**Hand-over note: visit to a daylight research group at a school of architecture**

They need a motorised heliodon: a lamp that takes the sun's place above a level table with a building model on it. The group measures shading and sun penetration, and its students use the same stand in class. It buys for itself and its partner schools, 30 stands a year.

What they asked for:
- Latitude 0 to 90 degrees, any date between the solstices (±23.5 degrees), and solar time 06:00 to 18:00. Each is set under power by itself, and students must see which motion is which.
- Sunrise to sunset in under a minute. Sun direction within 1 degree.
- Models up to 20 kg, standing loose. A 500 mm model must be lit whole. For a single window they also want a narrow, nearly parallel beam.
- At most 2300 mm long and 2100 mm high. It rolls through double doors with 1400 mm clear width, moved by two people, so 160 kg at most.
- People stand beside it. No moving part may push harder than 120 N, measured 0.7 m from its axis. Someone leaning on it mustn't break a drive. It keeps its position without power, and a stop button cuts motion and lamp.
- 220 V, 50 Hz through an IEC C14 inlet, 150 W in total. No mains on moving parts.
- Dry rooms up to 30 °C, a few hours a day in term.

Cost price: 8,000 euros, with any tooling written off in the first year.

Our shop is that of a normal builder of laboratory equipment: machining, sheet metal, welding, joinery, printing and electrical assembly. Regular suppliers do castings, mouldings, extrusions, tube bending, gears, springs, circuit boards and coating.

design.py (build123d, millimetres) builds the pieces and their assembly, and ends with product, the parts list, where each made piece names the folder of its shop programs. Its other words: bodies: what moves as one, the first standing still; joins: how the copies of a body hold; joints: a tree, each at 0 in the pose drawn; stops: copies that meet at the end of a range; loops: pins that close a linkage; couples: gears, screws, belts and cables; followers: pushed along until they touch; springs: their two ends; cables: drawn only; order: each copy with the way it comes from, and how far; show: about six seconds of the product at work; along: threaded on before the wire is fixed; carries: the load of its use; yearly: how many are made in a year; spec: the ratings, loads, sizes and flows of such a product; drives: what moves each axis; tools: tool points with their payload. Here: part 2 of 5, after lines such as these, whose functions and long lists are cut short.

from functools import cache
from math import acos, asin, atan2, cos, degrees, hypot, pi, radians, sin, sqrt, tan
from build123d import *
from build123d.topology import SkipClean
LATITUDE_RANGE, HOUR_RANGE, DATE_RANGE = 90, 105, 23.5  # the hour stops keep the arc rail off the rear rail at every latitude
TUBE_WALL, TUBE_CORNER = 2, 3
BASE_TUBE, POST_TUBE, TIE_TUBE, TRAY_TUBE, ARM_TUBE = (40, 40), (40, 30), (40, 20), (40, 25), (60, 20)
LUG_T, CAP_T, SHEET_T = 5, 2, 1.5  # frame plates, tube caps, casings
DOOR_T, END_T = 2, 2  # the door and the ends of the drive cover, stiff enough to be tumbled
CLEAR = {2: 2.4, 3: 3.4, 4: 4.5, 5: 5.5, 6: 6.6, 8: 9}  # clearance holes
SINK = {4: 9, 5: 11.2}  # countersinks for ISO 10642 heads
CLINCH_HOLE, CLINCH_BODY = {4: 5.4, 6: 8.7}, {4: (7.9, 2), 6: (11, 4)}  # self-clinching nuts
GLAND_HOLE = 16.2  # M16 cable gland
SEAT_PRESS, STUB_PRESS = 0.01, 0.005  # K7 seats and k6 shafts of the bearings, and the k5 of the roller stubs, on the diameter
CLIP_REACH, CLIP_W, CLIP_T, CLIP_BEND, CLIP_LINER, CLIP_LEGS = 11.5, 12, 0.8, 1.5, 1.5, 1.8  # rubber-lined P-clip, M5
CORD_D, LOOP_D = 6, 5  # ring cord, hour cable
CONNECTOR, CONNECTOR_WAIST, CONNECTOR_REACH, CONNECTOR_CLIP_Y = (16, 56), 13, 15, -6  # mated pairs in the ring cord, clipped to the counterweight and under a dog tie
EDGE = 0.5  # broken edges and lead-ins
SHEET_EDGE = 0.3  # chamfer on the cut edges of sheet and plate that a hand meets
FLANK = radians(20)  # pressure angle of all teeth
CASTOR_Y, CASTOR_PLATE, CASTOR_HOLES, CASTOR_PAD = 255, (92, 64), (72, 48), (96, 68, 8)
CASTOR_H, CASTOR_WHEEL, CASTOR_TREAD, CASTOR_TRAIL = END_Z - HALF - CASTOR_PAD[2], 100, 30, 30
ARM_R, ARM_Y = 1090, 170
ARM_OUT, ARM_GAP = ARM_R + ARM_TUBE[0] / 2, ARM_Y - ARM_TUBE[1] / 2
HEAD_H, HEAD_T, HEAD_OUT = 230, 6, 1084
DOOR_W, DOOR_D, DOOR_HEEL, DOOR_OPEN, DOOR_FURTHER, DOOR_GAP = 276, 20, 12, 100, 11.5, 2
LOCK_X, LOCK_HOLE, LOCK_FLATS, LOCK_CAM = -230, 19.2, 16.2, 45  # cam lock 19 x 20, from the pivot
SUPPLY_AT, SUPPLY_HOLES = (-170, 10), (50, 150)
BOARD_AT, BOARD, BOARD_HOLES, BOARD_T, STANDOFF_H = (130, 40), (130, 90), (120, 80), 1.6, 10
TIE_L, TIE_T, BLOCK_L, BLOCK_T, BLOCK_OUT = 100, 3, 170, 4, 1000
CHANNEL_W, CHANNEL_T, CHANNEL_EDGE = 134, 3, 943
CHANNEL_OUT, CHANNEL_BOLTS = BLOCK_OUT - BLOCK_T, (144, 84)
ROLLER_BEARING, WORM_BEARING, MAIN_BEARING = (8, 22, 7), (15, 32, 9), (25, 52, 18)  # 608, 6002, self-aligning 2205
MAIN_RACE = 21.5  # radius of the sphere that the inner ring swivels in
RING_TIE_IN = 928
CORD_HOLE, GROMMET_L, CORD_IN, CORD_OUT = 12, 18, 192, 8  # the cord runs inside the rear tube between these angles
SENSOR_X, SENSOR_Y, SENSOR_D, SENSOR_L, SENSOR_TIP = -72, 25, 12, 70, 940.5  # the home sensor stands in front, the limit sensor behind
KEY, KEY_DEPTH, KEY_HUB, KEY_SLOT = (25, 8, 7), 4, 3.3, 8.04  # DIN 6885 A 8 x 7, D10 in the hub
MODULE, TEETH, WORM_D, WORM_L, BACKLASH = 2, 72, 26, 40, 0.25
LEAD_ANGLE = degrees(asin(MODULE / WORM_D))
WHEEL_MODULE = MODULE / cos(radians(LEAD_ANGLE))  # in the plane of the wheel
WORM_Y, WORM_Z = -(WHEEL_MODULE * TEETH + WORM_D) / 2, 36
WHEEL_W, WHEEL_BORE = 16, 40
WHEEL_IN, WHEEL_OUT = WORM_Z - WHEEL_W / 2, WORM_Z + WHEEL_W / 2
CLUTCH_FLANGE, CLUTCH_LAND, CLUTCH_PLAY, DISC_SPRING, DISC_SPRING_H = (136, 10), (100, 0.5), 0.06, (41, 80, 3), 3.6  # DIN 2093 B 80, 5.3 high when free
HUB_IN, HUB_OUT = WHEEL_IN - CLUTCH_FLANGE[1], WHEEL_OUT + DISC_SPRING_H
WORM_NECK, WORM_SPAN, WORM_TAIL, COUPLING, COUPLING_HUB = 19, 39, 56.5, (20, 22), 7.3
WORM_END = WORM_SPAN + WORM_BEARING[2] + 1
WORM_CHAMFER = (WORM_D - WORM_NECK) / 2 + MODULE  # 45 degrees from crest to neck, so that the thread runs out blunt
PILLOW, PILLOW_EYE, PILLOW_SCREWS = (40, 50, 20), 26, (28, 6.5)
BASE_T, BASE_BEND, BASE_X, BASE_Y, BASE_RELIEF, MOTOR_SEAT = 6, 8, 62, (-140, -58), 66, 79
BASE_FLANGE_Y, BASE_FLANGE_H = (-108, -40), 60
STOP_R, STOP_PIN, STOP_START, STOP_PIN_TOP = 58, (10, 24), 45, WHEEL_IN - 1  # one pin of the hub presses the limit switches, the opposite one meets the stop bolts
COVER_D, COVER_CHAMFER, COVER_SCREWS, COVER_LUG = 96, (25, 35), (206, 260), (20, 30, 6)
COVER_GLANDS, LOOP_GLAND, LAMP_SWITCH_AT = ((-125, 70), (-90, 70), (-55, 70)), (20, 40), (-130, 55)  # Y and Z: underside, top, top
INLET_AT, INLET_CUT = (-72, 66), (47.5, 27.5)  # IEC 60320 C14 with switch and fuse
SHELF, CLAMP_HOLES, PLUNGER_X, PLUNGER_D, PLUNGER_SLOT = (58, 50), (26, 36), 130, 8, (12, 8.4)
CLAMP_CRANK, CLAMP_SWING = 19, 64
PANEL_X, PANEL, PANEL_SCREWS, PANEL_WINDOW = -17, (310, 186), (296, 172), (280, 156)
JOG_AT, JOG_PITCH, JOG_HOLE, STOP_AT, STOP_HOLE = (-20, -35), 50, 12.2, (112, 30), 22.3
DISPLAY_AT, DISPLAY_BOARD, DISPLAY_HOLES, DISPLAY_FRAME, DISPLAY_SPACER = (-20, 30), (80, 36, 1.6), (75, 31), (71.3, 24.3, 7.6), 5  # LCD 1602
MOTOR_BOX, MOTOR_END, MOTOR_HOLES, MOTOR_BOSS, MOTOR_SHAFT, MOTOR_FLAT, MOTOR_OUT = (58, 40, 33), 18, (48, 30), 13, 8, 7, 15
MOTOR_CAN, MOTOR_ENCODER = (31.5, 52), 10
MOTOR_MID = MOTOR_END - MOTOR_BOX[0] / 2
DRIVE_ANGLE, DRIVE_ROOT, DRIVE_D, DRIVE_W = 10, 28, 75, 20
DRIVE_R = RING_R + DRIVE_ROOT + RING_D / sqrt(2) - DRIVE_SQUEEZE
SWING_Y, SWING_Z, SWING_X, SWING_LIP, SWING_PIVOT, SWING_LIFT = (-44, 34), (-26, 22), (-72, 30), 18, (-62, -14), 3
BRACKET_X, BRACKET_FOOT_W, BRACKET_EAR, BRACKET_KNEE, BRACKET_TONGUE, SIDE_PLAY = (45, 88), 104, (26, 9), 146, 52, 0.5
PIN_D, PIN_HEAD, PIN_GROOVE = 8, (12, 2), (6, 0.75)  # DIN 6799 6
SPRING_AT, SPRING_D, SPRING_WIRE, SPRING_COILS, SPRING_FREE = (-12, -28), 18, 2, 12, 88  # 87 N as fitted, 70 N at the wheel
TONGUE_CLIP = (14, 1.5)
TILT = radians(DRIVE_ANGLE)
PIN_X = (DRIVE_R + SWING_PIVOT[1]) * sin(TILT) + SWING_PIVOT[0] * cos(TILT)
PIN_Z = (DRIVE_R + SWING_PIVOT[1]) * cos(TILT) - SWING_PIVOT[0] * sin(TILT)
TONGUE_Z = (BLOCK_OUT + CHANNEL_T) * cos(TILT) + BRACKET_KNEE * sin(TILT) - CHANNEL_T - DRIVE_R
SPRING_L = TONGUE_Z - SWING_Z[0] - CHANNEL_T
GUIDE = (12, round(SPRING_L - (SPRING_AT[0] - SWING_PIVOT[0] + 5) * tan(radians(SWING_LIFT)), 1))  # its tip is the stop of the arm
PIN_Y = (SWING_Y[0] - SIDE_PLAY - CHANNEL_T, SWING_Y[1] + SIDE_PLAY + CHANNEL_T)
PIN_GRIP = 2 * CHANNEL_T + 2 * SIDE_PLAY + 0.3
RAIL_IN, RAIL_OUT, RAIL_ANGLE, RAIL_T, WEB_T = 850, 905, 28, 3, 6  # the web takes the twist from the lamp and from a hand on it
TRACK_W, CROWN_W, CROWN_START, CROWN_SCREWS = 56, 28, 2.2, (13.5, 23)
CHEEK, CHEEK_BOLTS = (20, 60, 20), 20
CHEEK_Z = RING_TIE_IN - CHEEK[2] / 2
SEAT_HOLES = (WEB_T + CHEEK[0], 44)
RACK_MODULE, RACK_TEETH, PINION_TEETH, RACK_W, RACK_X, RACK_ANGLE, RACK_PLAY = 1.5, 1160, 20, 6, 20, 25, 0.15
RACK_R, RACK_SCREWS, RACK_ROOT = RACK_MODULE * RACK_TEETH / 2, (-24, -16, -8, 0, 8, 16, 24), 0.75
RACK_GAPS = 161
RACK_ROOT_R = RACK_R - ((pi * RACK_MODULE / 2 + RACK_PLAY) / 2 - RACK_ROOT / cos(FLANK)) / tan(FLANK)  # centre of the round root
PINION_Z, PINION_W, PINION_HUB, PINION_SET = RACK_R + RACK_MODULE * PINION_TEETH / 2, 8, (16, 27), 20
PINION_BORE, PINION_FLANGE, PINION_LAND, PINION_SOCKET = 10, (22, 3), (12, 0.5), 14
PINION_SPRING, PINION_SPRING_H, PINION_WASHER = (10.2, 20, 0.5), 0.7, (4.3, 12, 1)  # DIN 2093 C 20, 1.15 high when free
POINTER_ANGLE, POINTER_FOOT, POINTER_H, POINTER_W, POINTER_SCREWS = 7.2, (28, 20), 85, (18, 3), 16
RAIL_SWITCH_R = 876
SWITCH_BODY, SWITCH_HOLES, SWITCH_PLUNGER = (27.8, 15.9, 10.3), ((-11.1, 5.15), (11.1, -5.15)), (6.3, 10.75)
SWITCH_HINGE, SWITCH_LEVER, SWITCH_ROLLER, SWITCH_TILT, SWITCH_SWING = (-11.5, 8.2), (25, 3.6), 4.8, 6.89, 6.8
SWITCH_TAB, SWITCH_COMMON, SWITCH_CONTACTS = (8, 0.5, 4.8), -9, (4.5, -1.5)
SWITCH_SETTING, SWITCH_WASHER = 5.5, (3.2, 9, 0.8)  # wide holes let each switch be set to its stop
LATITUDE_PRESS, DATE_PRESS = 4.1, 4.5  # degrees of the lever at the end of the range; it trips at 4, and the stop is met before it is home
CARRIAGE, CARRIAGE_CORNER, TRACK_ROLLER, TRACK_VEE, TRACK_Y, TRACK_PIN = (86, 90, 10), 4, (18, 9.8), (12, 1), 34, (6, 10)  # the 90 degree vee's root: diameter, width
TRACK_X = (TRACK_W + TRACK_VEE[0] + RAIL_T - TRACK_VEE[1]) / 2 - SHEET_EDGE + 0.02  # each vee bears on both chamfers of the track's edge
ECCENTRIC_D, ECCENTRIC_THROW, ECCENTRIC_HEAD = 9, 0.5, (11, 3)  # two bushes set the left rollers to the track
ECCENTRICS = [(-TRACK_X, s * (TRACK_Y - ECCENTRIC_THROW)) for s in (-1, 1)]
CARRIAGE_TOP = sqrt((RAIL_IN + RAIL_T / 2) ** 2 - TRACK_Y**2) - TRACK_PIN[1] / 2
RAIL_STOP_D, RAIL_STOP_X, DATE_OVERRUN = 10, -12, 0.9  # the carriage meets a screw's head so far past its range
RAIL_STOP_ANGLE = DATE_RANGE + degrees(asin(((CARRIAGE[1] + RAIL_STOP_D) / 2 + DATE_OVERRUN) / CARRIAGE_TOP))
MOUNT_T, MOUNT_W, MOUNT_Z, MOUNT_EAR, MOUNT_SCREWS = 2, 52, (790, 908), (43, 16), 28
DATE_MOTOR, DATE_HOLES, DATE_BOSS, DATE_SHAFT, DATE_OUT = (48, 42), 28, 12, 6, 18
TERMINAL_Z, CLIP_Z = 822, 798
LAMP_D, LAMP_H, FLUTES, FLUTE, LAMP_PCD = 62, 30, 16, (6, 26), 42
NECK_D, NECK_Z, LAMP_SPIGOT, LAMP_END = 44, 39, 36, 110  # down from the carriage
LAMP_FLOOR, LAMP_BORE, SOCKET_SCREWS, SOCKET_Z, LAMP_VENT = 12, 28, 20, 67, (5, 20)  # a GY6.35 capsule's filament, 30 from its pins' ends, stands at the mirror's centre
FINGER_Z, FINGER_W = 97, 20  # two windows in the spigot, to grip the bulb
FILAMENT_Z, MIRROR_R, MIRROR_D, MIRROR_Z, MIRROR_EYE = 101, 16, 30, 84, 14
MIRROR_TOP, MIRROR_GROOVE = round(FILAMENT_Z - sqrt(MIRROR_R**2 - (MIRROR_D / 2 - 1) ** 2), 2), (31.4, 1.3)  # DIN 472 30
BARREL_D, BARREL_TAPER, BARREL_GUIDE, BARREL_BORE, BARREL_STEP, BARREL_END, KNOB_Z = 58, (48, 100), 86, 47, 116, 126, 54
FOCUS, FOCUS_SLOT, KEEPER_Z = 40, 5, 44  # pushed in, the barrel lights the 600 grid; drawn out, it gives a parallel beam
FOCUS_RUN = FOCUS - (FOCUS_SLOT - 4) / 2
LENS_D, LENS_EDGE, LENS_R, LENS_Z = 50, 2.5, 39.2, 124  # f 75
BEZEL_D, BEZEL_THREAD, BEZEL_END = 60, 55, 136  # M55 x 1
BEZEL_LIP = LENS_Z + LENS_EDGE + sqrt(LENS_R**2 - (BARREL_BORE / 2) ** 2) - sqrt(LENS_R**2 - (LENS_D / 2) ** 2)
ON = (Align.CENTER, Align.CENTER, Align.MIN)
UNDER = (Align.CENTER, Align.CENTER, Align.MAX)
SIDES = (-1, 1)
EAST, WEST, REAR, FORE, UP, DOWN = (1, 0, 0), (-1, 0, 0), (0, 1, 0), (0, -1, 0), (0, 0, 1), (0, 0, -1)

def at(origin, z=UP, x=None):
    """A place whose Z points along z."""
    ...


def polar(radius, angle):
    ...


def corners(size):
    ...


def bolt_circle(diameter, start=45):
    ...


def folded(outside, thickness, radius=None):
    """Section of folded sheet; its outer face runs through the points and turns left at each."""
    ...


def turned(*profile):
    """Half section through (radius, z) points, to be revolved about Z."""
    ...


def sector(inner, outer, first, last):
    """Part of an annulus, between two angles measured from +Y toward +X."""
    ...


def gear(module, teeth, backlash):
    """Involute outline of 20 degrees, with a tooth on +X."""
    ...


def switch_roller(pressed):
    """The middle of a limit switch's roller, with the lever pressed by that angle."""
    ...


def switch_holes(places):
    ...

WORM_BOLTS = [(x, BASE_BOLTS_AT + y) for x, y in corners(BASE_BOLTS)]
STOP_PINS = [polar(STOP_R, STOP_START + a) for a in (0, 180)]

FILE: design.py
def make_clutch_hub():
    bore, journal, r, land, floor = MAIN_BEARING[0] / 2 + 0.02, (WHEEL_BORE - CLUTCH_PLAY) / 2, CLUTCH_FLANGE[0] / 2, CLUTCH_LAND[0] / 2, WHEEL_IN - CLUTCH_LAND[1]
    with BuildPart() as hub:
        revolve(turned((bore + EDGE, HUB_IN), (r, HUB_IN), (r, WHEEL_IN), (land, WHEEL_IN), (land, floor), (journal, floor), (journal, HUB_OUT - EDGE), (journal - EDGE, HUB_OUT), (bore, HUB_OUT),
                       (bore, HUB_IN + EDGE)), axis=Axis.Z)
        Box(MAIN_BEARING[0] / 2 + KEY_HUB, KEY_SLOT, HUB_OUT, align=(Align.MIN, Align.CENTER, Align.MIN), mode=Mode.SUBTRACT)
        with Locations(*STOP_PINS):
            Hole(STOP_PIN[0] / 2)
    return hub.part


def make_worm_wheel():
    twist = degrees(WHEEL_W * tan(radians(LEAD_ANGLE)) / (WHEEL_MODULE * TEETH / 2))
    with BuildPart() as wheel:
        teeth = Pos(0, 0, -WHEEL_W / 2) * Rot(0, 0, -twist / 2) * gear(WHEEL_MODULE, TEETH, BACKLASH / 2)
        add(Solid.extrude_linear_with_rotation(teeth.face(), (0, 0, 0), (0, 0, WHEEL_W), twist))  # hobbed teeth without a throat
        with Locations(at((0, 0, -WHEEL_W / 2), DOWN)):
            CounterSinkHole(WHEEL_BORE / 2, WHEEL_BORE / 2 + 1, counter_sink_angle=90)
    return wheel.part


def make_worm():
    lead, tip, root = pi * WHEEL_MODULE, WORM_D / 2 + MODULE, WORM_D / 2 - 1.25 * MODULE
    seat, neck, stub = (WORM_BEARING[0] + SEAT_PRESS) / 2, WORM_NECK / 2, MOTOR_SHAFT / 2 - 0.01
    half = lambda r: (lead + BACKLASH) / 4 + (r - WORM_D / 2) * tan(FLANK)
    with BuildPart() as turn:
        with BuildLine() as helix:
            Helix(lead, lead, WORM_D / 2)
        sweep(turned((root, -half(root)), (tip + 1, -half(tip + 1)), (tip + 1, half(tip + 1)), (root, half(root))), helix.line, is_frenet=True)
    with BuildPart() as worm:
        revolve(turned((0, -WORM_TAIL), (stub - EDGE, -WORM_TAIL), (stub, EDGE - WORM_TAIL), (stub, -WORM_END), (seat - EDGE, -WORM_END), (seat, EDGE - WORM_END), (seat, -WORM_SPAN),
                       (neck, -WORM_SPAN), (neck, -WORM_L / 2), (tip, WORM_CHAMFER - WORM_L / 2), (tip, WORM_L / 2 - WORM_CHAMFER), (neck, WORM_L / 2), (neck, WORM_SPAN),
                       (seat, WORM_SPAN), (seat, WORM_END - EDGE), (seat - EDGE, WORM_END), (0, WORM_END)), axis=Axis.Z)
        for k in range(-4, 4):
            add(Pos(0, 0, k * lead) * turn.part, mode=Mode.SUBTRACT)
        with Locations((-MOTOR_FLAT, 0, -WORM_END - 1)):  # a flat like the motor's
            Box(MOTOR_SHAFT, MOTOR_SHAFT, WORM_TAIL - WORM_END, align=UNDER, mode=Mode.SUBTRACT)
    return worm.part


def make_worm_pillow():
    with BuildPart() as pillow:
        with Locations((0, PILLOW[1] / 2 - (WORM_Z - BASE_T))):
            Box(*PILLOW, align=UNDER)
        CounterBoreHole(PILLOW_EYE / 2, (WORM_BEARING[1] - SEAT_PRESS) / 2, WORM_BEARING[2])
        chamfer(pillow.edges().filter_by(GeomType.CIRCLE).group_by(Axis.Z)[-1], EDGE)
        with Locations(*[at((s * PILLOW_SCREWS[0] / 2, BASE_T - WORM_Z, -PILLOW_SCREWS[1]), FORE) for s in SIDES]):
            Hole(5 / 2, 12)  # M5
    return pillow.part


PILLOW_HOLES = [(x, WORM_Y + y) for x, y in corners((2 * (WORM_SPAN + PILLOW_SCREWS[1]), PILLOW_SCREWS[0]))]
LATITUDE_MOTOR = at((-MOTOR_SEAT, WORM_Y, WORM_Z), EAST, FORE)
MOTOR_SCREWS = [(MOTOR_MID + x, y) for x, y in corners(MOTOR_HOLES)]


def make_worm_base():
    heel = -MOTOR_SEAT + BASE_T + BASE_BEND + 6
    with BuildPart() as base:
        with BuildSketch():
            with Locations(((BASE_X + heel) / 2, sum(BASE_Y) / 2)):
                Rectangle(BASE_X - heel, BASE_Y[1] - BASE_Y[0])
        extrude(amount=BASE_T)
        flange = folded([(-MOTOR_SEAT, BASE_FLANGE_H), (-MOTOR_SEAT, 0), (heel + 15, 0)], BASE_T, BASE_BEND)
        extrude(Plane.XZ.offset(-BASE_FLANGE_Y[0]) * flange, amount=BASE_FLANGE_Y[1] - BASE_FLANGE_Y[0], dir=REAR)
        Hole(BASE_RELIEF)  # the stop pin's way
        with Locations(*WORM_BOLTS):
            Hole(6 / 2)  # M6
        with Locations(*[at((x, y, 0), DOWN) for x, y in PILLOW_HOLES]):
            CounterSinkHole(CLEAR[5] / 2, SINK[5] / 2, counter_sink_angle=90)
        with BuildSketch(Plane(LATITUDE_MOTOR)):
            Circle(MOTOR_BOSS / 2 + EDGE)
            with Locations(*MOTOR_SCREWS):
                Circle(CLEAR[4] / 2)
        extrude(amount=BASE_T, mode=Mode.SUBTRACT)
    return base.part


def cover_outline(start):
    x, (deep, long) = HEAD_H / 2, COVER_CHAMFER
    return [(x, start), (x, COVER_D - deep), (x - long, COVER_D), (-x, COVER_D), (-x, start)]


PANEL_SEAT = at((PANEL_X, 0, COVER_D), UP, FORE)


def make_drive_cover():
    half, arms = ARM_Y + ARM_TUBE[1] / 2 - END_T, ARM_OUT - HEAD_OUT + EDGE
    with BuildPart() as cover:
        extrude(Plane.XZ * folded(cover_outline(0), SHEET_T), amount=half, both=True)
        with Locations(*[(0, s * (ARM_Y + EDGE), 0) for s in SIDES]):  # room for the arms
            Box(2 * HEAD_H, ARM_TUBE[1] + 2, 2 * arms, mode=Mode.SUBTRACT)
        with Locations(*[at((-HEAD_H / 2, y, z), WEST) for y, z in COVER_GLANDS], at((HEAD_H / 2, *LOOP_GLAND), EAST)):
            Hole(GLAND_HOLE / 2, 2 * SHEET_T)
        with Locations(at((HEAD_H / 2, *LAMP_SWITCH_AT), EAST)):
            Hole(6.2 / 2, 2 * SHEET_T)
        with BuildSketch(Plane(PANEL_SEAT)):
            RectangleRounded(*PANEL_WINDOW, 10)
            with Locations(*corners(PANEL_SCREWS)):
                Circle(CLINCH_HOLE[4] / 2)
        extrude(amount=-SHEET_T, mode=Mode.SUBTRACT)
    return cover.part


def make_cover_end():
    with BuildPart() as end:
        with BuildSketch() as outline:
            Polygon(*cover_outline(ARM_OUT - HEAD_OUT + EDGE), align=None)
            fillet(outline.vertices().sort_by(Axis.Y)[2:], 2 * SHEET_T)
        extrude(amount=END_T)
    return end.part


def make_inlet_end():
    with BuildPart() as end:
        add(make_cover_end())
        with BuildSketch():
            with Locations(INLET_AT):
                RectangleRounded(*INLET_CUT, 2)
        extrude(amount=END_T, mode=Mode.SUBTRACT)
    return end.part


JOGS = [(JOG_AT[0] + k * JOG_PITCH, JOG_AT[1]) for k in (-1, 0, 1)]


def make_control_panel():
    with BuildPart() as panel:
        with BuildSketch():
            RectangleRounded(*PANEL, 5)
            with Locations(DISPLAY_AT):
                Rectangle(DISPLAY_FRAME[0] + 0.6, DISPLAY_FRAME[1] + 0.6, mode=Mode.SUBTRACT)
                with Locations(*corners(DISPLAY_HOLES)):
                    Circle(CLEAR[2] / 2, mode=Mode.SUBTRACT)
        extrude(amount=SHEET_T)
        with Locations(*corners(PANEL_SCREWS)):
            Hole(CLEAR[4] / 2)
        with Locations(*JOGS):
            Hole(JOG_HOLE / 2)
        with Locations(STOP_AT):
            Hole(STOP_HOLE / 2)
    return panel.part


def make_cover_lug():
    with BuildPart() as lug:
        with Locations((HEAD_H / 2 - SHEET_T - COVER_SCREWS[0] / 2 - COVER_LUG[0] / 2, 0)):
            Box(*COVER_LUG, align=ON)
        Hole(6 / 2)  # M6
    return lug.part


# ---------------------------------------------------------------- hour drive

ARM_IN_BLOCK = Rot(0, DRIVE_ANGLE, 0) * Pos(0, 0, DRIVE_R)
HOUR_MOTOR = at((0, SWING_Y[1] - CHANNEL_T, 0), REAR, EAST)


def make_hour_bracket():
    """Its foot lies on z = 0, on the outside of the left block."""
    t, (near, far), low = CHANNEL_T, PIN_Y, PIN_Z - BLOCK_OUT - BRACKET_EAR[1]
    tip = (BRACKET_KNEE + BRACKET_TONGUE * cos(TILT), t - BRACKET_TONGUE * sin(TILT))
    with BuildPart() as bracket:
        spine = folded([tip, (BRACKET_KNEE, t), (BRACKET_X[0], t)], t)
        extrude(Plane.XZ.offset(-(near + far) / 2) * spine, amount=(far - near) / 2 - 3 * t, both=True)
        with Locations((sum(BRACKET_X) / 2, 0)):
            Box(BRACKET_X[1] - BRACKET_X[0], BRACKET_FOOT_W, t, align=ON)
        extrude(Plane.YZ.offset(PIN_X) * folded([(far, low), (far, t), (near, t), (near, low)], t), amount=BRACKET_EAR[0] / 2, both=True)
        with Locations(at((PIN_X, near, PIN_Z - BLOCK_OUT), FORE)):
            Hole(PIN_D / 2)
        with Locations(*[(CHANNEL_BOLTS[0] / 2, s * CHANNEL_BOLTS[1] / 2) for s in SIDES]):
            Hole(CLEAR[6] / 2)
        with BuildSketch():
            with Locations((PLUNGER_X, 0)):
                SlotOverall(*PLUNGER_SLOT)
        extrude(amount=t, mode=Mode.SUBTRACT)
        with Locations(*[Pos(0, 0, -BLOCK_OUT) * ARM_IN_BLOCK * Pos(*p, TONGUE_Z + t) for p in (SPRING_AT, TONGUE_CLIP)]):
            Hole(CLEAR[5] / 2, 2 * t)
    return bracket.part


def make_swing_arm():
    t, (near, far), (low, high) = CHANNEL_T, SWING_Y, SWING_Z
    with BuildPart() as arm:
        extrude(Plane.YZ.offset(SWING_X[0]) * folded([(near, high), (near, low), (far, low), (far, high)], t), amount=SWING_X[1] - SWING_X[0], dir=EAST)
        with BuildSketch(Plane.XZ.offset(-near)):  # the near flange is low beyond its ear
            Polygon((SWING_PIVOT[0] + 4, high), (SWING_PIVOT[0] + 34, low + SWING_LIP), (SWING_X[1], low + SWING_LIP), (SWING_X[1], high), align=None)
        extrude(amount=t, dir=REAR, mode=Mode.SUBTRACT)
        with Locations(at((SWING_PIVOT[0], near, SWING_PIVOT[1]), FORE)):
            Hole(PIN_D / 2)
        with Locations(HOUR_MOTOR * Pos(0, 0, t)):
            Hole(MOTOR_BOSS / 2 + EDGE, t)
            with Locations(*MOTOR_SCREWS):
                CounterSinkHole(CLEAR[4] / 2, SINK[4] / 2, t, 90)
    return arm.part


def make_swing_pin():
    r, grip, groove = PIN_D / 2 - 0.03, PIN_GRIP, PIN_GROOVE[0] / 2
    end = grip + PIN_GROOVE[1] + 2
    with BuildPart() as pin:
        revolve(turned((0, -PIN_HEAD[1]), (PIN_HEAD[0] / 2, -PIN_HEAD[1]), (PIN_HEAD[0] / 2, 0), (r, 0), (r, grip), (groove, grip), (groove, grip + PIN_GROOVE[1]), (r, grip + PIN_GROOVE[1]),
                       (r, end - EDGE), (r - EDGE, end), (0, end)), axis=Axis.Z)
    return pin.part


def make_spring_guide():
    with BuildPart() as guide:
        Cylinder(GUIDE[0] / 2, GUIDE[1], align=UNDER)
        chamfer(guide.edges().group_by(Axis.Z)[0], 1)
        Hole(5 / 2, 12)  # M5
    return guide.part


def make_pinch_spring():
    with BuildPart() as spring:
        Cylinder(SPRING_D / 2, SPRING_L, align=ON)
        Hole(SPRING_D / 2 - SPRING_WIRE)
    return spring.part


# ---------------------------------------------------------------- arc rail


def on_rail(angle, across, height):
    """A place on the rail, in the coordinates of its flat pieces, with Z pointing outward."""
    return at((*polar(height, 90 - angle), across), (*polar(1, 90 - angle), 0), UP)


DATE_ROLLER = switch_roller(DATE_PRESS)
DATE_TRIP = DATE_RANGE + degrees(asin(((MOUNT_W + SWITCH_ROLLER) / 2 + DATE_ROLLER.Y) / (RAIL_SWITCH_R + DATE_ROLLER.X)))
RAIL_SWITCHES = [Rot(0, 0, -s * DATE_TRIP) * Pos(0, RAIL_SWITCH_R, WEB_T / 2 + SWITCH_BODY[2] / 2) * at((0, 0, 0), (0, 0, s), REAR) * Pos(0, 0, -SWITCH_BODY[2] / 2) for s in SIDES]


def make_rail_web():
    with BuildPart() as web:
        with BuildSketch():
            add(sector(RAIL_IN + RAIL_T, RAIL_OUT - RAIL_T, -RAIL_ANGLE, RAIL_ANGLE))
            with Locations((0, RING_TIE_IN - 1)):  # the tab that it hangs by
                Rectangle(CHEEK[1], 2 * CHEEK[2], align=(Align.CENTER, Align.MAX))
        extrude(amount=WEB_T / 2, both=True)
        with Locations(*[(s * CHEEK_BOLTS / 2, CHEEK_Z) for s in SIDES]):
            Hole(CLEAR[5] / 2)
        with Locations(*switch_holes(RAIL_SWITCHES)):
            Hole(SWITCH_SETTING / 2)
        with Locations(*[on_rail(s * a, 0, RAIL_OUT - RAIL_T) for s in SIDES for a in CROWN_SCREWS]):
            Cylinder(2 / 2, 2 * 6, mode=Mode.SUBTRACT)  # M2
    return web.part


def track_strip():
    """As rolled."""
    with BuildPart() as strip:
        extrude(sector(RAIL_IN, RAIL_IN + RAIL_T, -RAIL_ANGLE, RAIL_ANGLE), amount=TRACK_W / 2, both=True)
    return strip.part


def make_rail_track():
    with BuildPart() as track:
        add(track_strip())
        chamfer(track.edges(), SHEET_EDGE)
        with Locations(*[on_rail(a, RACK_X, RAIL_IN) for a in RACK_SCREWS]):
            Hole(CLEAR[3] / 2)
        with Locations(*[on_rail(s * RAIL_STOP_ANGLE, RAIL_STOP_X, RAIL_IN) for s in SIDES]):
            Hole(CLEAR[6] / 2)
    return track.part


def make_rail_crown():
    with BuildPart() as crown:
        extrude(sector(RAIL_OUT - RAIL_T, RAIL_OUT, CROWN_START, RAIL_ANGLE), amount=CROWN_W / 2, both=True)
        with Locations(*[on_rail(POINTER_ANGLE, s * POINTER_SCREWS / 2, RAIL_OUT) for s in SIDES]):
            Hole(3 / 2)  # M3
        with Locations(*[on_rail(a, 0, RAIL_OUT) for a in CROWN_SCREWS]):  # screws hold it on the web while it is welded
            Hole(CLEAR[2] / 2)
    return crown.part


def make_rack():
    tip, x, y = RACK_R + RACK_MODULE, RACK_ROOT * cos(FLANK), RACK_ROOT_R - RACK_ROOT * sin(FLANK)
    mouth = x + (tip + EDGE - y) * tan(FLANK)
    with BuildSketch() as gap:
        with BuildLine():
            Polyline((x, y), (mouth, tip + EDGE), (-mouth, tip + EDGE), (-x, y))
            ThreePointArc((-x, y), (0, RACK_ROOT_R - RACK_ROOT), (x, y))
        make_face()
    with BuildPart() as rack:
        with BuildSketch():
            add(sector(RAIL_IN + RAIL_T, tip, -RACK_ANGLE, RACK_ANGLE))
            with Locations(*[Rot(0, 0, (k - RACK_GAPS // 2) * 360 / RACK_TEETH) for k in range(RACK_GAPS)]):
                add(gap.sketch, mode=Mode.SUBTRACT)
        extrude(amount=RACK_W / 2, both=True)
        with Locations(*[on_rail(a, 0, RAIL_IN + RAIL_T) for a in RACK_SCREWS]):
            Cylinder(3 / 2, 2 * 8, mode=Mode.SUBTRACT)  # M3
    return rack.part


def make_hanger_cheek():
    with BuildPart() as cheek:
        Box(*CHEEK)
        with Locations(*[at((0, s * CHEEK_BOLTS / 2, 0), EAST) for s in SIDES]):
            Hole(CLEAR[5] / 2)
        with Locations(*[(0, s * SEAT_HOLES[1] / 2, CHEEK[2] / 2) for s in SIDES]):
            Hole(5 / 2, 12)  # M5
    return cheek.part


def make_pointer():
    heel, root = -POINTER_FOOT[1] / 2 - 2, 4 * SHEET_T
    with BuildPart() as pointer:
        extrude(Plane.YZ * folded([(heel, root), (heel, 0), (heel + POINTER_FOOT[1], 0)], SHEET_T), amount=POINTER_FOOT[0] / 2, both=True)
        with BuildSketch(Plane.XZ.offset(-heel)):
            Polygon((-POINTER_W[0] / 2, root), (POINTER_W[0] / 2, root), (POINTER_W[1] / 2, POINTER_H), (-POINTER_W[1] / 2, POINTER_H), align=None)
        extrude(amount=-SHEET_T)
        with GridLocations(POINTER_SCREWS, 0, 2, 1):
            Hole(CLEAR[3] / 2)
    return pointer.part


# ---------------------------------------------------------------- carriage and lamp


def make_carriage():
    with BuildPart() as carriage:
        with BuildSketch():
            RectangleRounded(*CARRIAGE[:2], CARRIAGE_CORNER)
        extrude(amount=-CARRIAGE[2])
        with Locations(*[(TRACK_X, s * TRACK_Y) for s in SIDES]):
            Hole(5 / 2)  # M5
        with Locations(*ECCENTRICS):
            Hole(ECCENTRIC_D / 2)
        with Locations(*[at((x, y, -CARRIAGE[2] / 2), (0, y, 0)) for x, y in ECCENTRICS]):
            Cylinder(4 / 2, CARRIAGE[1] / 2, align=ON, mode=Mode.SUBTRACT)  # M4
        with Locations(*bolt_circle(LAMP_PCD)):
            CounterSinkHole(CLEAR[4] / 2, SINK[4] / 2, counter_sink_angle=90)
        with Locations(*[at((CARRIAGE[0] / 2, s * MOUNT_SCREWS / 2, -CARRIAGE[2] / 2), EAST) for s in SIDES]):
            Hole(4 / 2, 9)  # M4
    return carriage.part


def make_track_roller():
    r, end, root, half, bore = TRACK_ROLLER[0] / 2, TRACK_ROLLER[1] / 2, TRACK_VEE[0] / 2, TRACK_VEE[1] / 2, TRACK_PIN[0] / 2 + 0.015
    mouth = half + r - root
    with BuildPart() as roller:
        revolve(turned((bore, -end), (r, -end), (r, -mouth), (root, -half), (root, half), (r, mouth), (r, end), (bore, end)), axis=Axis.Z)
    return roller.part


def make_eccentric_bush():
    with BuildPart() as bush:
        Cylinder(ECCENTRIC_D / 2 - 0.02, CARRIAGE[2], align=ON)
        chamfer(bush.edges().group_by(Axis.Z)[-1], EDGE / 2)
        extrude(hexagon(ECCENTRIC_HEAD[0]), amount=-ECCENTRIC_HEAD[1])
        with Locations((0, ECCENTRIC_THROW)):
            Hole(5 / 2)  # M5
    return bush.part


MOUNT_FOOT_Z = CARRIAGE_TOP - CARRIAGE[2] / 2 - PINION_Z


def make_motor_mount():
    """Its inner face lies on z = 0, about the motor's axis; the two ears trip the limit switches."""
    x, (reach, wide) = MOUNT_W / 2, MOUNT_EAR
    with BuildPart() as mount:
        with BuildSketch():
            with Locations((0, sum(MOUNT_Z) / 2 - PINION_Z)):
                RectangleRounded(MOUNT_W - 6 * MOUNT_T, MOUNT_Z[1] - MOUNT_Z[0], 5)
        extrude(amount=MOUNT_T)
        extrude(Plane.XZ * folded([(x, MOUNT_T - reach), (x, MOUNT_T), (-x, MOUNT_T), (-x, MOUNT_T - reach)], MOUNT_T), amount=wide / 2, both=True)
        Hole(DATE_BOSS / 2 + EDGE)
        with Locations(*bolt_circle(DATE_HOLES), (0, TERMINAL_Z - PINION_Z)):
            Hole(CLEAR[3] / 2)
        with Locations(*[(s * MOUNT_SCREWS / 2, MOUNT_FOOT_Z) for s in SIDES]):
            Hole(CLEAR[4] / 2)
        with Locations((-CLIP_REACH, CLIP_Z - PINION_Z)):
            Hole(CLEAR[5] / 2)
    return mount.part


def make_pinion():
    with BuildPart() as pinion:
        extrude(gear(RACK_MODULE, PINION_TEETH, RACK_PLAY), amount=PINION_W, dir=UP)
        Hole(PINION_BORE / 2)
    return pinion.part


def make_pinion_hub():
    bore, journal, r, flange, land = DATE_SHAFT / 2 + 0.01, PINION_BORE / 2 - 0.02, PINION_HUB[0] / 2, PINION_FLANGE[0] / 2, PINION_LAND[0] / 2
    end, floor, back, seat = -PINION_SPRING_H, PINION_W + PINION_LAND[1], PINION_W + PINION_FLANGE[1], PINION_HUB[1] - PINION_SOCKET
    with BuildPart() as hub:
        revolve(turned((0, end), (journal - EDGE, end), (journal, end + EDGE), (journal, floor), (land, floor), (land, PINION_W), (flange, PINION_W), (flange, back), (r, back),
                       (r, PINION_HUB[1]), (bore, PINION_HUB[1]), (bore, seat), (0, seat)), axis=Axis.Z)
        Hole(4 / 2)  # M4
        with Locations(at((0, 0, PINION_SET), EAST)):
            Cylinder(4 / 2, PINION_HUB[0], align=ON, mode=Mode.SUBTRACT)  # M4
    return hub.part

def make_lamp_head():
    r, spigot, bore, seat = LAMP_D / 2, LAMP_SPIGOT / 2 - 0.04, LAMP_BORE / 2, MIRROR_D / 2
    with BuildPart() as head:
        revolve(turned((0, 0), (r, 0), (r, LAMP_H), (NECK_D / 2, NECK_Z), (spigot, NECK_Z), (spigot, LAMP_END - EDGE), (spigot - EDGE, LAMP_END), (seat + EDGE, LAMP_END), (seat, LAMP_END - EDGE),
                       (seat, MIRROR_Z), (bore, MIRROR_Z), (bore, LAMP_FLOOR), (0, LAMP_FLOOR)), axis=Axis.Z)
        with Locations((0, 0, MIRROR_TOP)):
            Cylinder(MIRROR_GROOVE[0] / 2, MIRROR_GROOVE[1], align=ON, mode=Mode.SUBTRACT)
        with BuildSketch(Plane((0, 0, KEEPER_Z + FOCUS_RUN / 2), x_dir=UP, z_dir=FORE)):  # the keeper screw runs in it, so the barrel can't drop
            SlotCenterToCenter(FOCUS_RUN, FOCUS_SLOT)
        extrude(amount=LAMP_SPIGOT / 2, mode=Mode.SUBTRACT)
        with BuildSketch(Plane((0, 0, LAMP_END), x_dir=UP, z_dir=FORE)):
            SlotOverall(2 * (LAMP_END - FINGER_Z), FINGER_W)
        extrude(amount=LAMP_SPIGOT / 2, both=True, mode=Mode.SUBTRACT)
        with PolarLocations(r, FLUTES, 180 / FLUTES):
            Cylinder(FLUTE[0] / 2, FLUTE[1], align=ON, mode=Mode.SUBTRACT)
        with Locations(*[at((0, 0, LAMP_VENT[1]), (*polar(1, a), 0)) for a in (0, 45, 135)]):
            Hole(LAMP_VENT[0] / 2)
        with Locations(*bolt_circle(LAMP_PCD)):
            Cylinder(4 / 2, 9, align=ON, mode=Mode.SUBTRACT)  # M4
        with GridLocations(0, SOCKET_SCREWS, 1, 2):
            Hole(3 / 2)  # M3
    return head.part


def make_reflector():
    r, eye, rim = MIRROR_D / 2 - 0.05, MIRROR_EYE / 2, MIRROR_D / 2 - 1
    low, high = FILAMENT_Z - sqrt(MIRROR_R**2 - eye**2), MIRROR_TOP
    with BuildPart() as reflector:
        with BuildSketch(Plane.XZ):
            with BuildLine():
                Polyline((eye, low), (eye, MIRROR_Z), (r, MIRROR_Z), (r, high), (rim, high))
                RadiusArc((rim, high), (eye, low), MIRROR_R)
            make_face()
        revolve(axis=Axis.Z)
    return reflector.part


def make_lamp_barrel():
    r, neck, thread, bore, seat = BARREL_D / 2, NECK_D / 2, BEZEL_THREAD / 2, BARREL_BORE / 2, LENS_D / 2 + 0.15
    with BuildPart() as barrel:
        revolve(turned((LAMP_SPIGOT / 2, NECK_Z), (neck, NECK_Z), (neck, BARREL_TAPER[0]), (r, BARREL_TAPER[1]), (r, BARREL_STEP), (thread - 0.8, BARREL_STEP), (thread - 0.8, BARREL_STEP + 2),
                       (thread, BARREL_STEP + 2), (thread, BARREL_END), (seat, BARREL_END), (seat, LENS_Z), (bore, LENS_Z), (bore, BARREL_TAPER[1]), (LAMP_SPIGOT / 2, BARREL_GUIDE)), axis=Axis.Z)
        with Locations(at((0, 0, KNOB_Z), EAST)):
            Hole(4 / 2)  # M4
        with Locations(at((0, 0, KEEPER_Z), FORE)):
            Cylinder(4 / 2, NECK_D, align=ON, mode=Mode.SUBTRACT)  # M4
    return barrel.part


def make_bezel():
    r, thread, start = BEZEL_D / 2, BEZEL_THREAD / 2, BARREL_STEP + 1
    with BuildPart() as bezel:
        revolve(turned((thread, start), (r, start), (r, BEZEL_END - 2), (r - 2, BEZEL_END), (BARREL_BORE / 2, BEZEL_END), (BARREL_BORE / 2, BEZEL_LIP), (thread + 0.3, BEZEL_LIP),
                       (thread + 0.3, BEZEL_LIP - 3), (thread, BEZEL_LIP - 3)), axis=Axis.Z)
    return bezel.part


# ---------------------------------------------------------------- standard parts

FLATS = {2: 4, 3: 5.5, 4: 7, 5: 8, 6: 10, 8: 13, 12: 18, 16: 22, 19: 22, 22: 26}
CAP_HEAD, BUTTON_HEAD, SOCKET = {2: 3.8, 3: 5.5, 4: 7, 5: 8.5, 6: 10, 8: 13}, {3: 5.7, 4: 7.6, 5: 9.5, 6: 10.5}, {2: 1.5, 3: 2, 4: 2.5, 5: 3, 6: 4, 8: 6}
NUT_H, LOCK_NUT_H = {2: 1.6, 3: 2.4, 4: 3.2, 5: 4.7, 6: 5.2, 8: 6.8}, {3: 4, 4: 5, 5: 6.2, 6: 7, 8: 9.2}
TAG_RING, TAG_BARREL, TAG_SLEEVE = 0.8, 4, (7.8, 10.5)


def hexagon(flats, z=0):
    with BuildSketch(Plane.XY.offset(z)) as outline:
        RegularPolygon(flats / 2, 6, major_radius=False)
    return outline.sketch


def make_cap_screw(d, length):
    with BuildPart() as screw:
        revolve(turned((0, -length), (d / 2, -length), (d / 2, 0), (CAP_HEAD[d] / 2, 0), (CAP_HEAD[d] / 2, d), (0, d)), axis=Axis.Z)
        extrude(hexagon(SOCKET[d], d), amount=-d / 2, mode=Mode.SUBTRACT)
    return screw.part


def make_button_screw(d, length):
    r, high = BUTTON_HEAD[d] / 2, 0.55 * d
    with BuildPart() as screw:
        revolve(turned((0, -length), (d / 2, -length), (d / 2, 0), (r, 0), (r, 0.3 * high), (0.55 * r, high), (0, high)), axis=Axis.Z)
        extrude(hexagon(SOCKET[d], high), amount=-0.6 * high, mode=Mode.SUBTRACT)
    return screw.part


def make_countersunk_screw(d, length):
    with BuildPart() as screw:
        revolve(turned((0, -length), (d / 2, -length), (d / 2, (d - SINK[d]) / 2), (SINK[d] / 2, 0), (0, 0)), axis=Axis.Z)
        extrude(hexagon(SOCKET[d]), amount=-d / 3, mode=Mode.SUBTRACT)
    return screw.part


def make_wood_screw(d, length):
    with BuildPart() as screw:
        revolve(turned((0, -length), (0.15, -length), (d / 2, 1.2 * d - length), (d / 2, -d / 2), (d, 0), (0, 0)), axis=Axis.Z)
    return screw.part


def make_bolt(d, length):
    with BuildPart() as bolt:
        extrude(hexagon(FLATS[d]), amount=2 * d / 3)
        Cylinder(d / 2, length, align=UNDER)
    return bolt.part


def make_set_screw(d, length):
    with BuildPart() as screw:
        Cylinder(d / 2, length, align=UNDER)
        chamfer(screw.edges().group_by(Axis.Z)[0], d / 10)
    return screw.part


def make_dowel(d, length):
    with BuildPart() as dowel:
        Cylinder(d / 2, length, align=ON)
        chamfer(dowel.edges().filter_by(GeomType.CIRCLE), d / 10)
    return dowel.part


def make_shoulder_screw(shoulder):
    with BuildPart() as screw:
        revolve(turned((0, -9.5), (2.5, -9.5), (2.5, 0), (3, 0), (3, shoulder), (5, shoulder), (5, shoulder + 4.5), (0, shoulder + 4.5)), axis=Axis.Z)
        extrude(hexagon(3, shoulder + 4.5), amount=-2.4, mode=Mode.SUBTRACT)
    return screw.part


def make_nut(d, high=None):
    with BuildPart() as nut:
        extrude(hexagon(FLATS[d]), amount=high or NUT_H[d])
        Hole(d / 2)
    return nut.part


def make_lock_nut(d):
    with BuildPart() as nut:
        extrude(hexagon(FLATS[d]), amount=NUT_H[d])
        Cylinder(0.45 * FLATS[d], LOCK_NUT_H[d], align=ON)
        Hole(d / 2)
    return nut.part


def make_clinch_nut(d):
    with BuildPart() as nut:
        Cylinder(CLINCH_BODY[d][0] / 2, CLINCH_BODY[d][1], align=ON)
        Cylinder(CLINCH_HOLE[d] / 2, 0.9, align=UNDER)
        Hole(d / 2)
    return nut.part


def make_ring(bore, outside, width):
    """Washer, spacer, or one ring of a ball bearing."""
    with BuildPart() as ring:
        Cylinder(outside / 2, width, align=ON)
        Hole(bore / 2)
    return ring.part


def make_inner_ring(size):
    return make_ring(size[0], size[0] + 0.32 * (size[1] - size[0]), size[2])


def make_outer_ring(size):
    return make_ring(size[0] + 0.32 * (size[1] - size[0]) + 0.2, size[1], size[2])


def make_main_inner_ring():
    """With its two rows of balls."""
    with BuildPart() as ring:
        add(make_ring(*MAIN_BEARING))
        with Locations((0, 0, MAIN_BEARING[2] / 2)):
            Sphere(MAIN_RACE, mode=Mode.INTERSECT)
    return ring.part


def make_main_outer_ring():
    with BuildPart() as ring:
        add(make_ring(*MAIN_BEARING))
        with Locations((0, 0, MAIN_BEARING[2] / 2)):
            Sphere(MAIN_RACE + 0.05, mode=Mode.SUBTRACT)
    return ring.part


def make_disc_spring(size, high):
    """As fitted."""
    inside, outside, thick = size[0] / 2, size[1] / 2, size[2]
    with BuildPart() as spring:
        revolve(turned((outside, 0), (outside, thick), (inside, high), (inside, high - thick)), axis=Axis.Z)
    return spring.part


def make_clip(bore, outside, width, gap):
    with BuildPart() as clip:
        add(make_ring(bore, outside, width))
        Box(outside, gap, 2 * width, align=(Align.MIN, Align.CENTER, Align.CENTER), mode=Mode.SUBTRACT)
    return clip.part


def make_key():
    with BuildPart() as key:
        with BuildSketch():
            SlotOverall(*KEY[:2])
        extrude(amount=KEY[2])
    return key.part


def make_standoff():
    with BuildPart() as standoff:
        extrude(hexagon(FLATS[3]), amount=STANDOFF_H)
        Hole(3 / 2)
    return standoff.part


def make_weld_stud():
    with BuildPart() as stud:
        Cylinder(5.5 / 2, 1, align=ON)
        Cylinder(4 / 2, 12, align=ON)
    return stud.part


def make_earth_tag():
    """Crimp ring terminal M4; its wire leaves along +X."""
    with BuildPart() as tag:
        with BuildSketch():
            Circle(8.5 / 2)
            with Locations((TAG_SLEEVE[0] / 2 - 0.1, 0)):
                Rectangle(TAG_SLEEVE[0] - 0.2, 0.85 * TAG_BARREL)
            Circle(4.3 / 2, mode=Mode.SUBTRACT)
        extrude(amount=TAG_RING)
        with BuildSketch(Plane.YZ.offset(TAG_SLEEVE[0] - 0.8)):
            with Locations((0, TAG_BARREL / 2)):
                Circle(TAG_BARREL / 2)
                Circle(TAG_BARREL / 2 - TAG_RING, mode=Mode.SUBTRACT)
        extrude(amount=4.8)
    return tag.part


def make_earth_tag_sleeve():
    with BuildPart() as cover:
        with BuildSketch(Plane.YZ.offset(TAG_SLEEVE[0])):
            with Locations((0, TAG_BARREL / 2)):
                Circle(4.9 / 2)
                Circle(TAG_BARREL / 2 + 0.03, mode=Mode.SUBTRACT)
        extrude(amount=TAG_SLEEVE[1])
        fillet(cover.edges().filter_by(GeomType.CIRCLE).group_by(Axis.X)[-1].sort_by(SortBy.RADIUS)[-1], 0.2)
    return cover.part


def make_clip_band(d, reach=CLIP_REACH):
    """P-clip: the cable runs along Y above the origin, and the screw stands on the +X side."""
    r, bend = d / 2 + CLIP_LINER + CLIP_T / 2, CLIP_BEND + CLIP_T / 2
    middle, upper = r + CLIP_T / 2, CLIP_LEGS - CLIP_T / 2
    fall = degrees(asin((middle - upper - bend) / (r + bend)))
    knee, end = (r + bend) * cos(radians(fall)), reach + CLIP_W / 2
    with BuildPart() as band:
        with BuildLine(Plane.XZ) as path:
            Line((end, CLIP_T / 2), (0, CLIP_T / 2))
            CenterArc((0, middle), r, -90, -270 - fall)
            CenterArc((knee, upper + bend), bend, 180 - fall, 90 + fall)
            Line((knee, upper), (end, upper))
        with BuildSketch(Plane((end, 0, CLIP_T / 2), x_dir=REAR, z_dir=WEST)):
            Rectangle(CLIP_W, CLIP_T)
        sweep(path=path.line)
        with Locations((reach, 0)):
            Cylinder(5.3 / 2, 10, mode=Mode.SUBTRACT)
        fillet(band.edges().filter_by(Axis.Z).group_by(Axis.X)[-1], 0.4 * CLIP_W)
    return band.part


def make_clip_liner(d):
    run, arc = {5: (3.62, 272), 6: (4, 275), 13: (5, 292)}[d]
    with BuildPart() as liner:
        with BuildSketch(Plane.YZ) as section:
            with Locations((0, CLIP_LINER / 2)):
                Rectangle(CLIP_W + 2.4, CLIP_LINER + 2 * CLIP_T)
            with Locations((0, CLIP_T / 2)):
                Rectangle(CLIP_W + 0.1, CLIP_T + 0.1, mode=Mode.SUBTRACT)
            with Locations((0, -0.5)):
                Rectangle(CLIP_W - 4, 1.2, mode=Mode.SUBTRACT)
        extrude(amount=run)
        revolve(section.sketch, axis=Axis((0, 0, d / 2 + CLIP_LINER + CLIP_T), REAR), revolution_arc=arc)
        split(bisect_by=Plane.XY)
    return liner.part


def make_cable_tie(width, height):
    """Drawn tight round a tube and the cables that lie on its +Y face."""
    x, y = width / 2, height / 2
    with BuildPart() as tie:
        with BuildSketch():
            with BuildLine():
                FilletPolyline((-x, -y), (x, -y), (x, y), (14, y + 7.6), (-14, y + 7.6), (-x, y), radius=TUBE_CORNER - 0.2, close=True)
            loop = make_face()
            offset(amount=1.3)
            with Locations((-x, 0)):
                Rectangle(5.6, 8, align=(Align.MAX, Align.CENTER))
            add(loop, mode=Mode.SUBTRACT)
        extrude(amount=4.8 / 2, both=True)
    return tie.part


def make_gland():
    with BuildPart() as gland:
        extrude(hexagon(19), amount=3.5)
        revolve(turned((0, -8), (8, -8), (8, 5.5), (10.6, 5.5), (10.6, 20), (7.6, 25), (0, 25)), axis=Axis.Z)
        Hole(5.25)
    return gland.part


# ---------------------------------------------------------------- bought units

CASTOR_AXLE = (CASTOR_TRAIL, 0, CASTOR_WHEEL / 2 - CASTOR_H)


def make_castor_plate():
    with BuildPart() as plate:
        with BuildSketch():
            RectangleRounded(*CASTOR_PLATE, 6)
            with Locations(*corners(CASTOR_HOLES)):
                Circle(CLEAR[8] / 2, mode=Mode.SUBTRACT)
        extrude(amount=-3)
        revolve(turned((0, -3), (24, -3), (27, -9), (6, -9), (6, -17.2), (9, -17.2), (9, -20), (0, -20)), axis=Axis.Z)  # race and king pin
    return plate.part


def make_castor_fork():
    x, _, z = CASTOR_AXLE
    with BuildPart() as fork:
        with BuildSketch(Plane.XZ):
            Polygon((-26, -14), (-26, -26), (x - 10, z - 10), (x + 11, z - 10), (x + 14, -30), (28, -22), (26, -14), align=None)
        extrude(amount=21.5, both=True)
        with Locations((0, 0, -17)):
            Box(2 * CASTOR_WHEEL, 38, CASTOR_H, align=UNDER, mode=Mode.SUBTRACT)
        with Locations((0, 0, -9)):
            Cylinder(28, 6, align=UNDER)
        with Locations(at(CASTOR_AXLE, REAR)):
            Cylinder(5, 50)
        with BuildSketch(Plane.XZ):  # brake pedal
            Polygon((28, -22), (28, -25), (62, -25), (88, -38), (89, -35), (63, -22), align=None)
        extrude(amount=19.5, both=True)
        Cylinder(6.05, 22, align=UNDER, mode=Mode.SUBTRACT)
    return fork.part


def make_castor_wheel():
    r, w = CASTOR_WHEEL / 2 - 11, CASTOR_TREAD / 2
    with BuildPart() as wheel:
        revolve(turned((5.05, 0), (r + 3, 0), (r + 3, w / 3), (r, w / 3), (r, w), (r - 4, w), (r - 7, w - 6), (16, w - 6), (13, 18.8), (5.05, 18.8)), axis=Axis.Z)
        mirror(about=Plane.XY)
    return wheel.part


def make_castor_tread():
    with BuildPart() as tread:
        Cylinder(CASTOR_WHEEL / 2, CASTOR_TREAD)
        fillet(tread.edges().filter_by(GeomType.CIRCLE), 8)
        Hole(CASTOR_WHEEL / 2 - 11)
        Cylinder(CASTOR_WHEEL / 2 - 8, CASTOR_TREAD / 3, mode=Mode.SUBTRACT)
    return tread.part


def make_gear_motor():
    back, mid = MOTOR_END - MOTOR_BOX[0], -MOTOR_BOX[2] / 2
    with BuildPart() as motor:
        with BuildSketch():
            with Locations((MOTOR_MID, 0)):
                RectangleRounded(*MOTOR_BOX[:2], 3)
        extrude(amount=-MOTOR_BOX[2])
        Cylinder(MOTOR_BOSS / 2, 1, align=ON)
        with Locations(at((back, 0, mid), WEST)):
            Cylinder(MOTOR_CAN[0] / 2, MOTOR_CAN[1], align=ON)
            Cylinder(MOTOR_CAN[0] / 2 - 2, MOTOR_CAN[1] + MOTOR_ENCODER, align=ON)
        Hole(MOTOR_SHAFT / 2 + 0.05)
        with Locations(*MOTOR_SCREWS):
            Hole(4 / 2, 6)
    return motor.part


def make_motor_shaft(d, out, inside):
    with BuildPart() as shaft:
        with Locations((0, 0, out)):
            Cylinder(d / 2, out + inside, align=UNDER)
        with Locations((d - d / 8, 0, 3)):  # the flat
            Box(d, d, out, align=ON, mode=Mode.SUBTRACT)
    return shaft.part


COUPLING_SCREWS = [at((0, 0, z), EAST) for z in (COUPLING_HUB / 2, COUPLING[1] - COUPLING_HUB / 2)]


def make_coupling():
    r, length, bore, hub = COUPLING[0] / 2, COUPLING[1], MOTOR_SHAFT / 2 + 0.01, COUPLING_HUB
    with BuildPart() as coupling:
        revolve(turned((bore, 0), (r, 0), (r, hub), (r - EDGE, hub), (r - EDGE, length - hub), (r, length - hub), (r, length), (bore, length)), axis=Axis.Z)
        with Locations(*COUPLING_SCREWS):
            Cylinder(4 / 2, r + 1, align=ON, mode=Mode.SUBTRACT)  # M4
    return coupling.part


def make_drive_wheel():
    r, w = DRIVE_D / 2, DRIVE_W / 2
    with BuildPart() as wheel:
        revolve(turned((0, -w), (r, -w), (r, DRIVE_ROOT - r), (DRIVE_ROOT, 0), (r, r - DRIVE_ROOT), (r, w), (0, w)), axis=Axis.Z)
        with BuildSketch():
            Circle(MOTOR_SHAFT / 2 - 0.015)
            with Locations((MOTOR_FLAT, 0)):
                Rectangle(MOTOR_SHAFT, MOTOR_SHAFT, mode=Mode.SUBTRACT)
        extrude(amount=DRIVE_W, both=True, mode=Mode.SUBTRACT)
    return wheel.part


def make_date_motor():
    with BuildPart() as motor:
        Cylinder(DATE_MOTOR[0] / 2, DATE_MOTOR[1], align=UNDER)
        fillet(motor.edges().group_by(Axis.Z)[0], 2)
        Cylinder(DATE_BOSS / 2, MOUNT_T, align=ON)
        with Locations((0, 0, -DATE_MOTOR[1])):
            Cylinder(5, 2, align=UNDER)
            with PolarLocations(16, 8):
                Cylinder(2.5, 2, mode=Mode.SUBTRACT)
        Cylinder(DATE_SHAFT / 2 + 0.05, 40, mode=Mode.SUBTRACT)
        with Locations(*bolt_circle(DATE_HOLES)):
            Hole(3 / 2, 6)
    return motor.part


def make_microswitch():
    (long, wide, high), (tab, thin, broad), mid = SWITCH_BODY, SWITCH_TAB, SWITCH_BODY[2] / 2
    with BuildPart() as switch:
        Box(*SWITCH_BODY, align=ON)
        fillet(switch.edges().filter_by(Axis.Z), 1)
        with Locations(*[(SWITCH_HINGE[0], wide / 2 + 0.2, z) for z in (1.2, high - 1.2)]):  # the ears of the hinge
            Box(3, 2, 2.4)
        with Locations((*SWITCH_HINGE, mid)):
            Cylinder(0.8, high - 2, mode=Mode.SUBTRACT)
        with Locations(*SWITCH_HOLES):
            Hole(3.1 / 2)
        with Locations((0, 0, high)):
            Box(14, 8, 0.5, mode=Mode.SUBTRACT)
        with Locations(at((SWITCH_PLUNGER[0], wide / 2, mid), FORE)):
            Cylinder(2, 12, mode=Mode.SUBTRACT)
        with Locations((SWITCH_COMMON, (1 - wide - tab) / 2, mid)):
            Box(thin, tab + 1, broad)
        with Locations(*[((long + tab - 1) / 2, y, mid) for y in SWITCH_CONTACTS]):  # normally closed, normally open
            Box(tab + 1, thin, broad)
        with Locations(at((SWITCH_COMMON, 3 - wide / 2 - tab, mid), EAST)):
            Cylinder(0.8, 3, mode=Mode.SUBTRACT)
        with Locations(at((long / 2 + tab - 3, sum(SWITCH_CONTACTS) / 2, mid), FORE)):
            Cylinder(0.8, 9, mode=Mode.SUBTRACT)
    return switch.part


def make_switch_lever():
    (reach, rise), mid = SWITCH_LEVER, SWITCH_BODY[2] / 2
    with BuildPart() as lever:
        with Locations(Pos(*SWITCH_HINGE, mid) * Rot(0, 0, SWITCH_TILT)):
            Cylinder(0.7, SWITCH_BODY[2] - 2.2)
            with Locations((reach / 2, 0.65)):
                Box(reach, 0.5, 4.4)
            with Locations(*[(reach, 0.9 + SWITCH_ROLLER / 4, s * 1.95) for s in SIDES]):  # the roller's cheeks
                Box(3, SWITCH_ROLLER / 2 + 1, 0.5)
            with Locations((reach, rise)):
                Cylinder(SWITCH_ROLLER / 2, 3.2)
                Cylinder(0.8, 5)
        with Locations(at((SWITCH_PLUNGER[0], SWITCH_PLUNGER[1] + 0.1, mid), FORE)):
            Cylinder(1.5, 4, align=ON)
    return lever.part


def make_grommet():
    r, end = CORD_HOLE / 2, GROMMET_L / 2
    with BuildPart() as grommet:
        revolve(turned((r - 1, -end), (r - EDGE, -end), (r + 0.15, 1 - end), (r + 0.15, end), (r + 1.5, end), (r + 1.5, end + 2), (r - 1, end + 2)), axis=Axis.Z)
    return grommet.part


def make_sensor():
    with BuildPart() as sensor:
        Cylinder(SENSOR_D / 2, SENSOR_L, align=ON)
    return sensor.part


def make_connector():
    r, end, cord = CONNECTOR[0] / 2, CONNECTOR[1] / 2, CORD_D / 2
    with BuildPart() as connector:
        revolve(turned((cord, 0), (r, 0), (r, 6), (CONNECTOR_WAIST / 2, 6), (CONNECTOR_WAIST / 2, end - 7), (cord + 1.5, end), (cord, end)), axis=Axis.Z)
        mirror(about=Plane.XY)
    return connector.part


def make_toggle_switch(bush):
    """Bat-handled panel switch with a bush of that diameter, which stands on z = 0."""
    with BuildPart() as switch:
        Box(1.5 * bush, 2.4 * bush, 1.7 * bush, align=UNDER)
        revolve(turned((0, 0), (bush / 2, 0), (bush / 2, 11), (bush / 6, 11), (bush / 4 + 0.5, 24), (bush / 6, 26), (0, 26)), axis=Axis.Z)
    return switch.part


def make_stop_body():
    with BuildPart() as body:
        Cylinder(29.5 / 2, 11, align=ON)
        Cylinder(22 / 2, 13, align=UNDER)
        Box(14, 16, 42, align=UNDER)
    return body.part


def make_stop_head():
    with BuildPart() as head:
        revolve(turned((0, 11), (9, 11), (9, 20), (15, 20), (15, 32), (9, 39), (0, 39)), axis=Axis.Z)
    return head.part


def make_display():
    with BuildPart() as display:
        Box(*DISPLAY_BOARD, align=UNDER)
        with Locations(*corners(DISPLAY_HOLES)):
            Hole(2.5 / 2)
        Box(*DISPLAY_FRAME, align=ON)
        with Locations((0, 0, DISPLAY_FRAME[2])):
            Box(64.5, 16, 1, mode=Mode.SUBTRACT)
        with Locations((-13, 8, 0)):  # the I2C board
            Box(41.5, 19, 10.5, align=UNDER)
    return display.part


def make_inlet():
    with BuildPart() as inlet:
        Box(51.5, 31, 3, align=ON)
        with BuildSketch():
            RectangleRounded(INLET_CUT[0] - 0.4, INLET_CUT[1] - 0.4, 2.3)
        extrude(amount=-24)
        with BuildSketch(Plane.XZ):  # the snaps
            for s in SIDES:
                Polygon(*[(s * (INLET_CUT[0] / 2 + x), -END_T - z) for x, z in ((-1, 0.05), (0.6, 0.05), (-1, 8))][::s], align=None)
        extrude(amount=4, both=True)
        with BuildSketch(Plane.XY.offset(3)):
            Polygon((-21.8, -12.3), (-10.2, -12.3), (-5.2, -7.3), (-5.2, 7.3), (-10.2, 12.3), (-21.8, 12.3), align=None)
        extrude(amount=-16.5, mode=Mode.SUBTRACT)
        with Locations((-15.5, -7, -14), (-15.5, 7, -14), (-11.5, 0, -14)):
            Box(4, 2, 15, align=ON)
    return inlet.part


def make_inlet_rocker():
    with BuildPart() as rocker:
        with BuildSketch(Plane.YZ.offset(14)):
            Polygon((-8.8, 3), (8.8, 3), (8.8, 6.5), (0, 4.5), (-8.8, 4), align=None)
        extrude(amount=6.3, both=True)
    return rocker.part


def make_power_supply():
    with BuildPart() as supply:
        Box(115, 215, 30, align=ON)
        with Locations((0, 100, 17)):  # the terminals' step
            Box(115, 19, 13, align=ON, mode=Mode.SUBTRACT)
            with GridLocations(9.5, 0, 9, 1):
                Cylinder(3.3, 2.5, align=ON)
        with Locations((0, -8, 30)):
            with GridLocations(0, 14, 1, 12):
                Box(90, 5, 2, mode=Mode.SUBTRACT)
        with Locations(*corners(SUPPLY_HOLES)):
            Cylinder(4 / 2, 4, align=ON, mode=Mode.SUBTRACT)
    return supply.part


def make_lock_barrel():
    with BuildPart() as barrel:
        Cylinder(19 / 2, DOOR_D, align=UNDER)
        Box(19, 16, 2 * DOOR_D, mode=Mode.INTERSECT)
        revolve(turned((0, 0), (11.5, 0), (11.5, 1.5), (10.5, 2.5), (0, 2.5)), axis=Axis.Z)
        Hole(6.55)
    return barrel.part


def make_lock_plug():
    with BuildPart() as plug:
        with Locations((0, 0, 2.5)):
            Cylinder(6.5, DOOR_D + 2.7, align=UNDER)
            Box(2.3, 7.8, 32, mode=Mode.SUBTRACT)
        with Locations((0, 0, 6 - DOOR_D)):
            Cylinder(4 / 2, 7, align=UNDER, mode=Mode.SUBTRACT)
    return plug.part


def make_lock_cam():
    with BuildPart() as cam:
        with BuildSketch(Plane.XY.offset(-DOOR_D - 0.2)):
            with Locations((LOCK_CAM / 2 - 4, 0)):
                SlotOverall(LOCK_CAM + 8, 16)
        extrude(amount=-2)
        extrude(hexagon(8, -DOOR_D - 2.2), amount=-3.5)
        with Locations((0, 0, 5 - DOOR_D)):
            Cylinder(4 / 2, 6, align=UNDER)
    return cam.part


def make_door_key():
    """The hole in its bow lies at the origin."""
    with BuildPart() as key:
        with BuildSketch(Plane.YZ):
            with Locations((0, -6.5)):
                Circle(11)
                Rectangle(7.5, 30, align=(Align.CENTER, Align.MAX))
            Circle(2.5, mode=Mode.SUBTRACT)
        extrude(amount=1, both=True)
    return key.part


def make_key_ring():
    with BuildPart() as ring:
        Torus(11, 0.7)
    return ring.part


PLUNGER_Z = PLUNGER_X - HEAD_H / 2
CLAMP_STROKE = 2 * CLAMP_CRANK * sin(radians(CLAMP_SWING / 2))
CLAMP_LEVER = Pos(6, 0, PLUNGER_Z + CLAMP_CRANK - 2) * Rot(0, -CLAMP_SWING / 2, 0)
CLAMP_TOE = CLAMP_LEVER * Pos(0, 0, -CLAMP_CRANK)


def make_clamp_base():
    """Push-pull toggle clamp; its plunger points along -X."""
    with BuildPart() as base:
        Box(CLAMP_HOLES[0] + 14, CLAMP_HOLES[1] + 10, 2.5, align=ON)
        with Locations(*corners(CLAMP_HOLES)):
            Hole(CLEAR[4] / 2)
        with Locations((-15, 0)):
            Box(10, 16, PLUNGER_Z + 8, align=ON)
        with GridLocations(0, 14, 1, 2):
            Box(40, 2, CLAMP_LEVER.position.Z + 5, align=ON)
        with Locations(at((0, 0, PLUNGER_Z), EAST)):
            Hole(PLUNGER_D / 2 + 0.05)
        with Locations(CLAMP_LEVER * at((0, 0, 0), REAR)):
            Hole(2.05)
    return base.part


def make_clamp_plunger():
    toe = CLAMP_TOE.position.X
    with BuildPart() as plunger:
        with Locations(at((-33, 0, PLUNGER_Z), EAST)):
            Cylinder(PLUNGER_D / 2, 33 + toe + 7, align=ON)
        chamfer(plunger.edges().group_by(Axis.X)[0], 1)
        with Locations((toe, 0, PLUNGER_Z)):
            Box(8.1, 4.2, 2 * PLUNGER_D, mode=Mode.SUBTRACT)
    return plunger.part
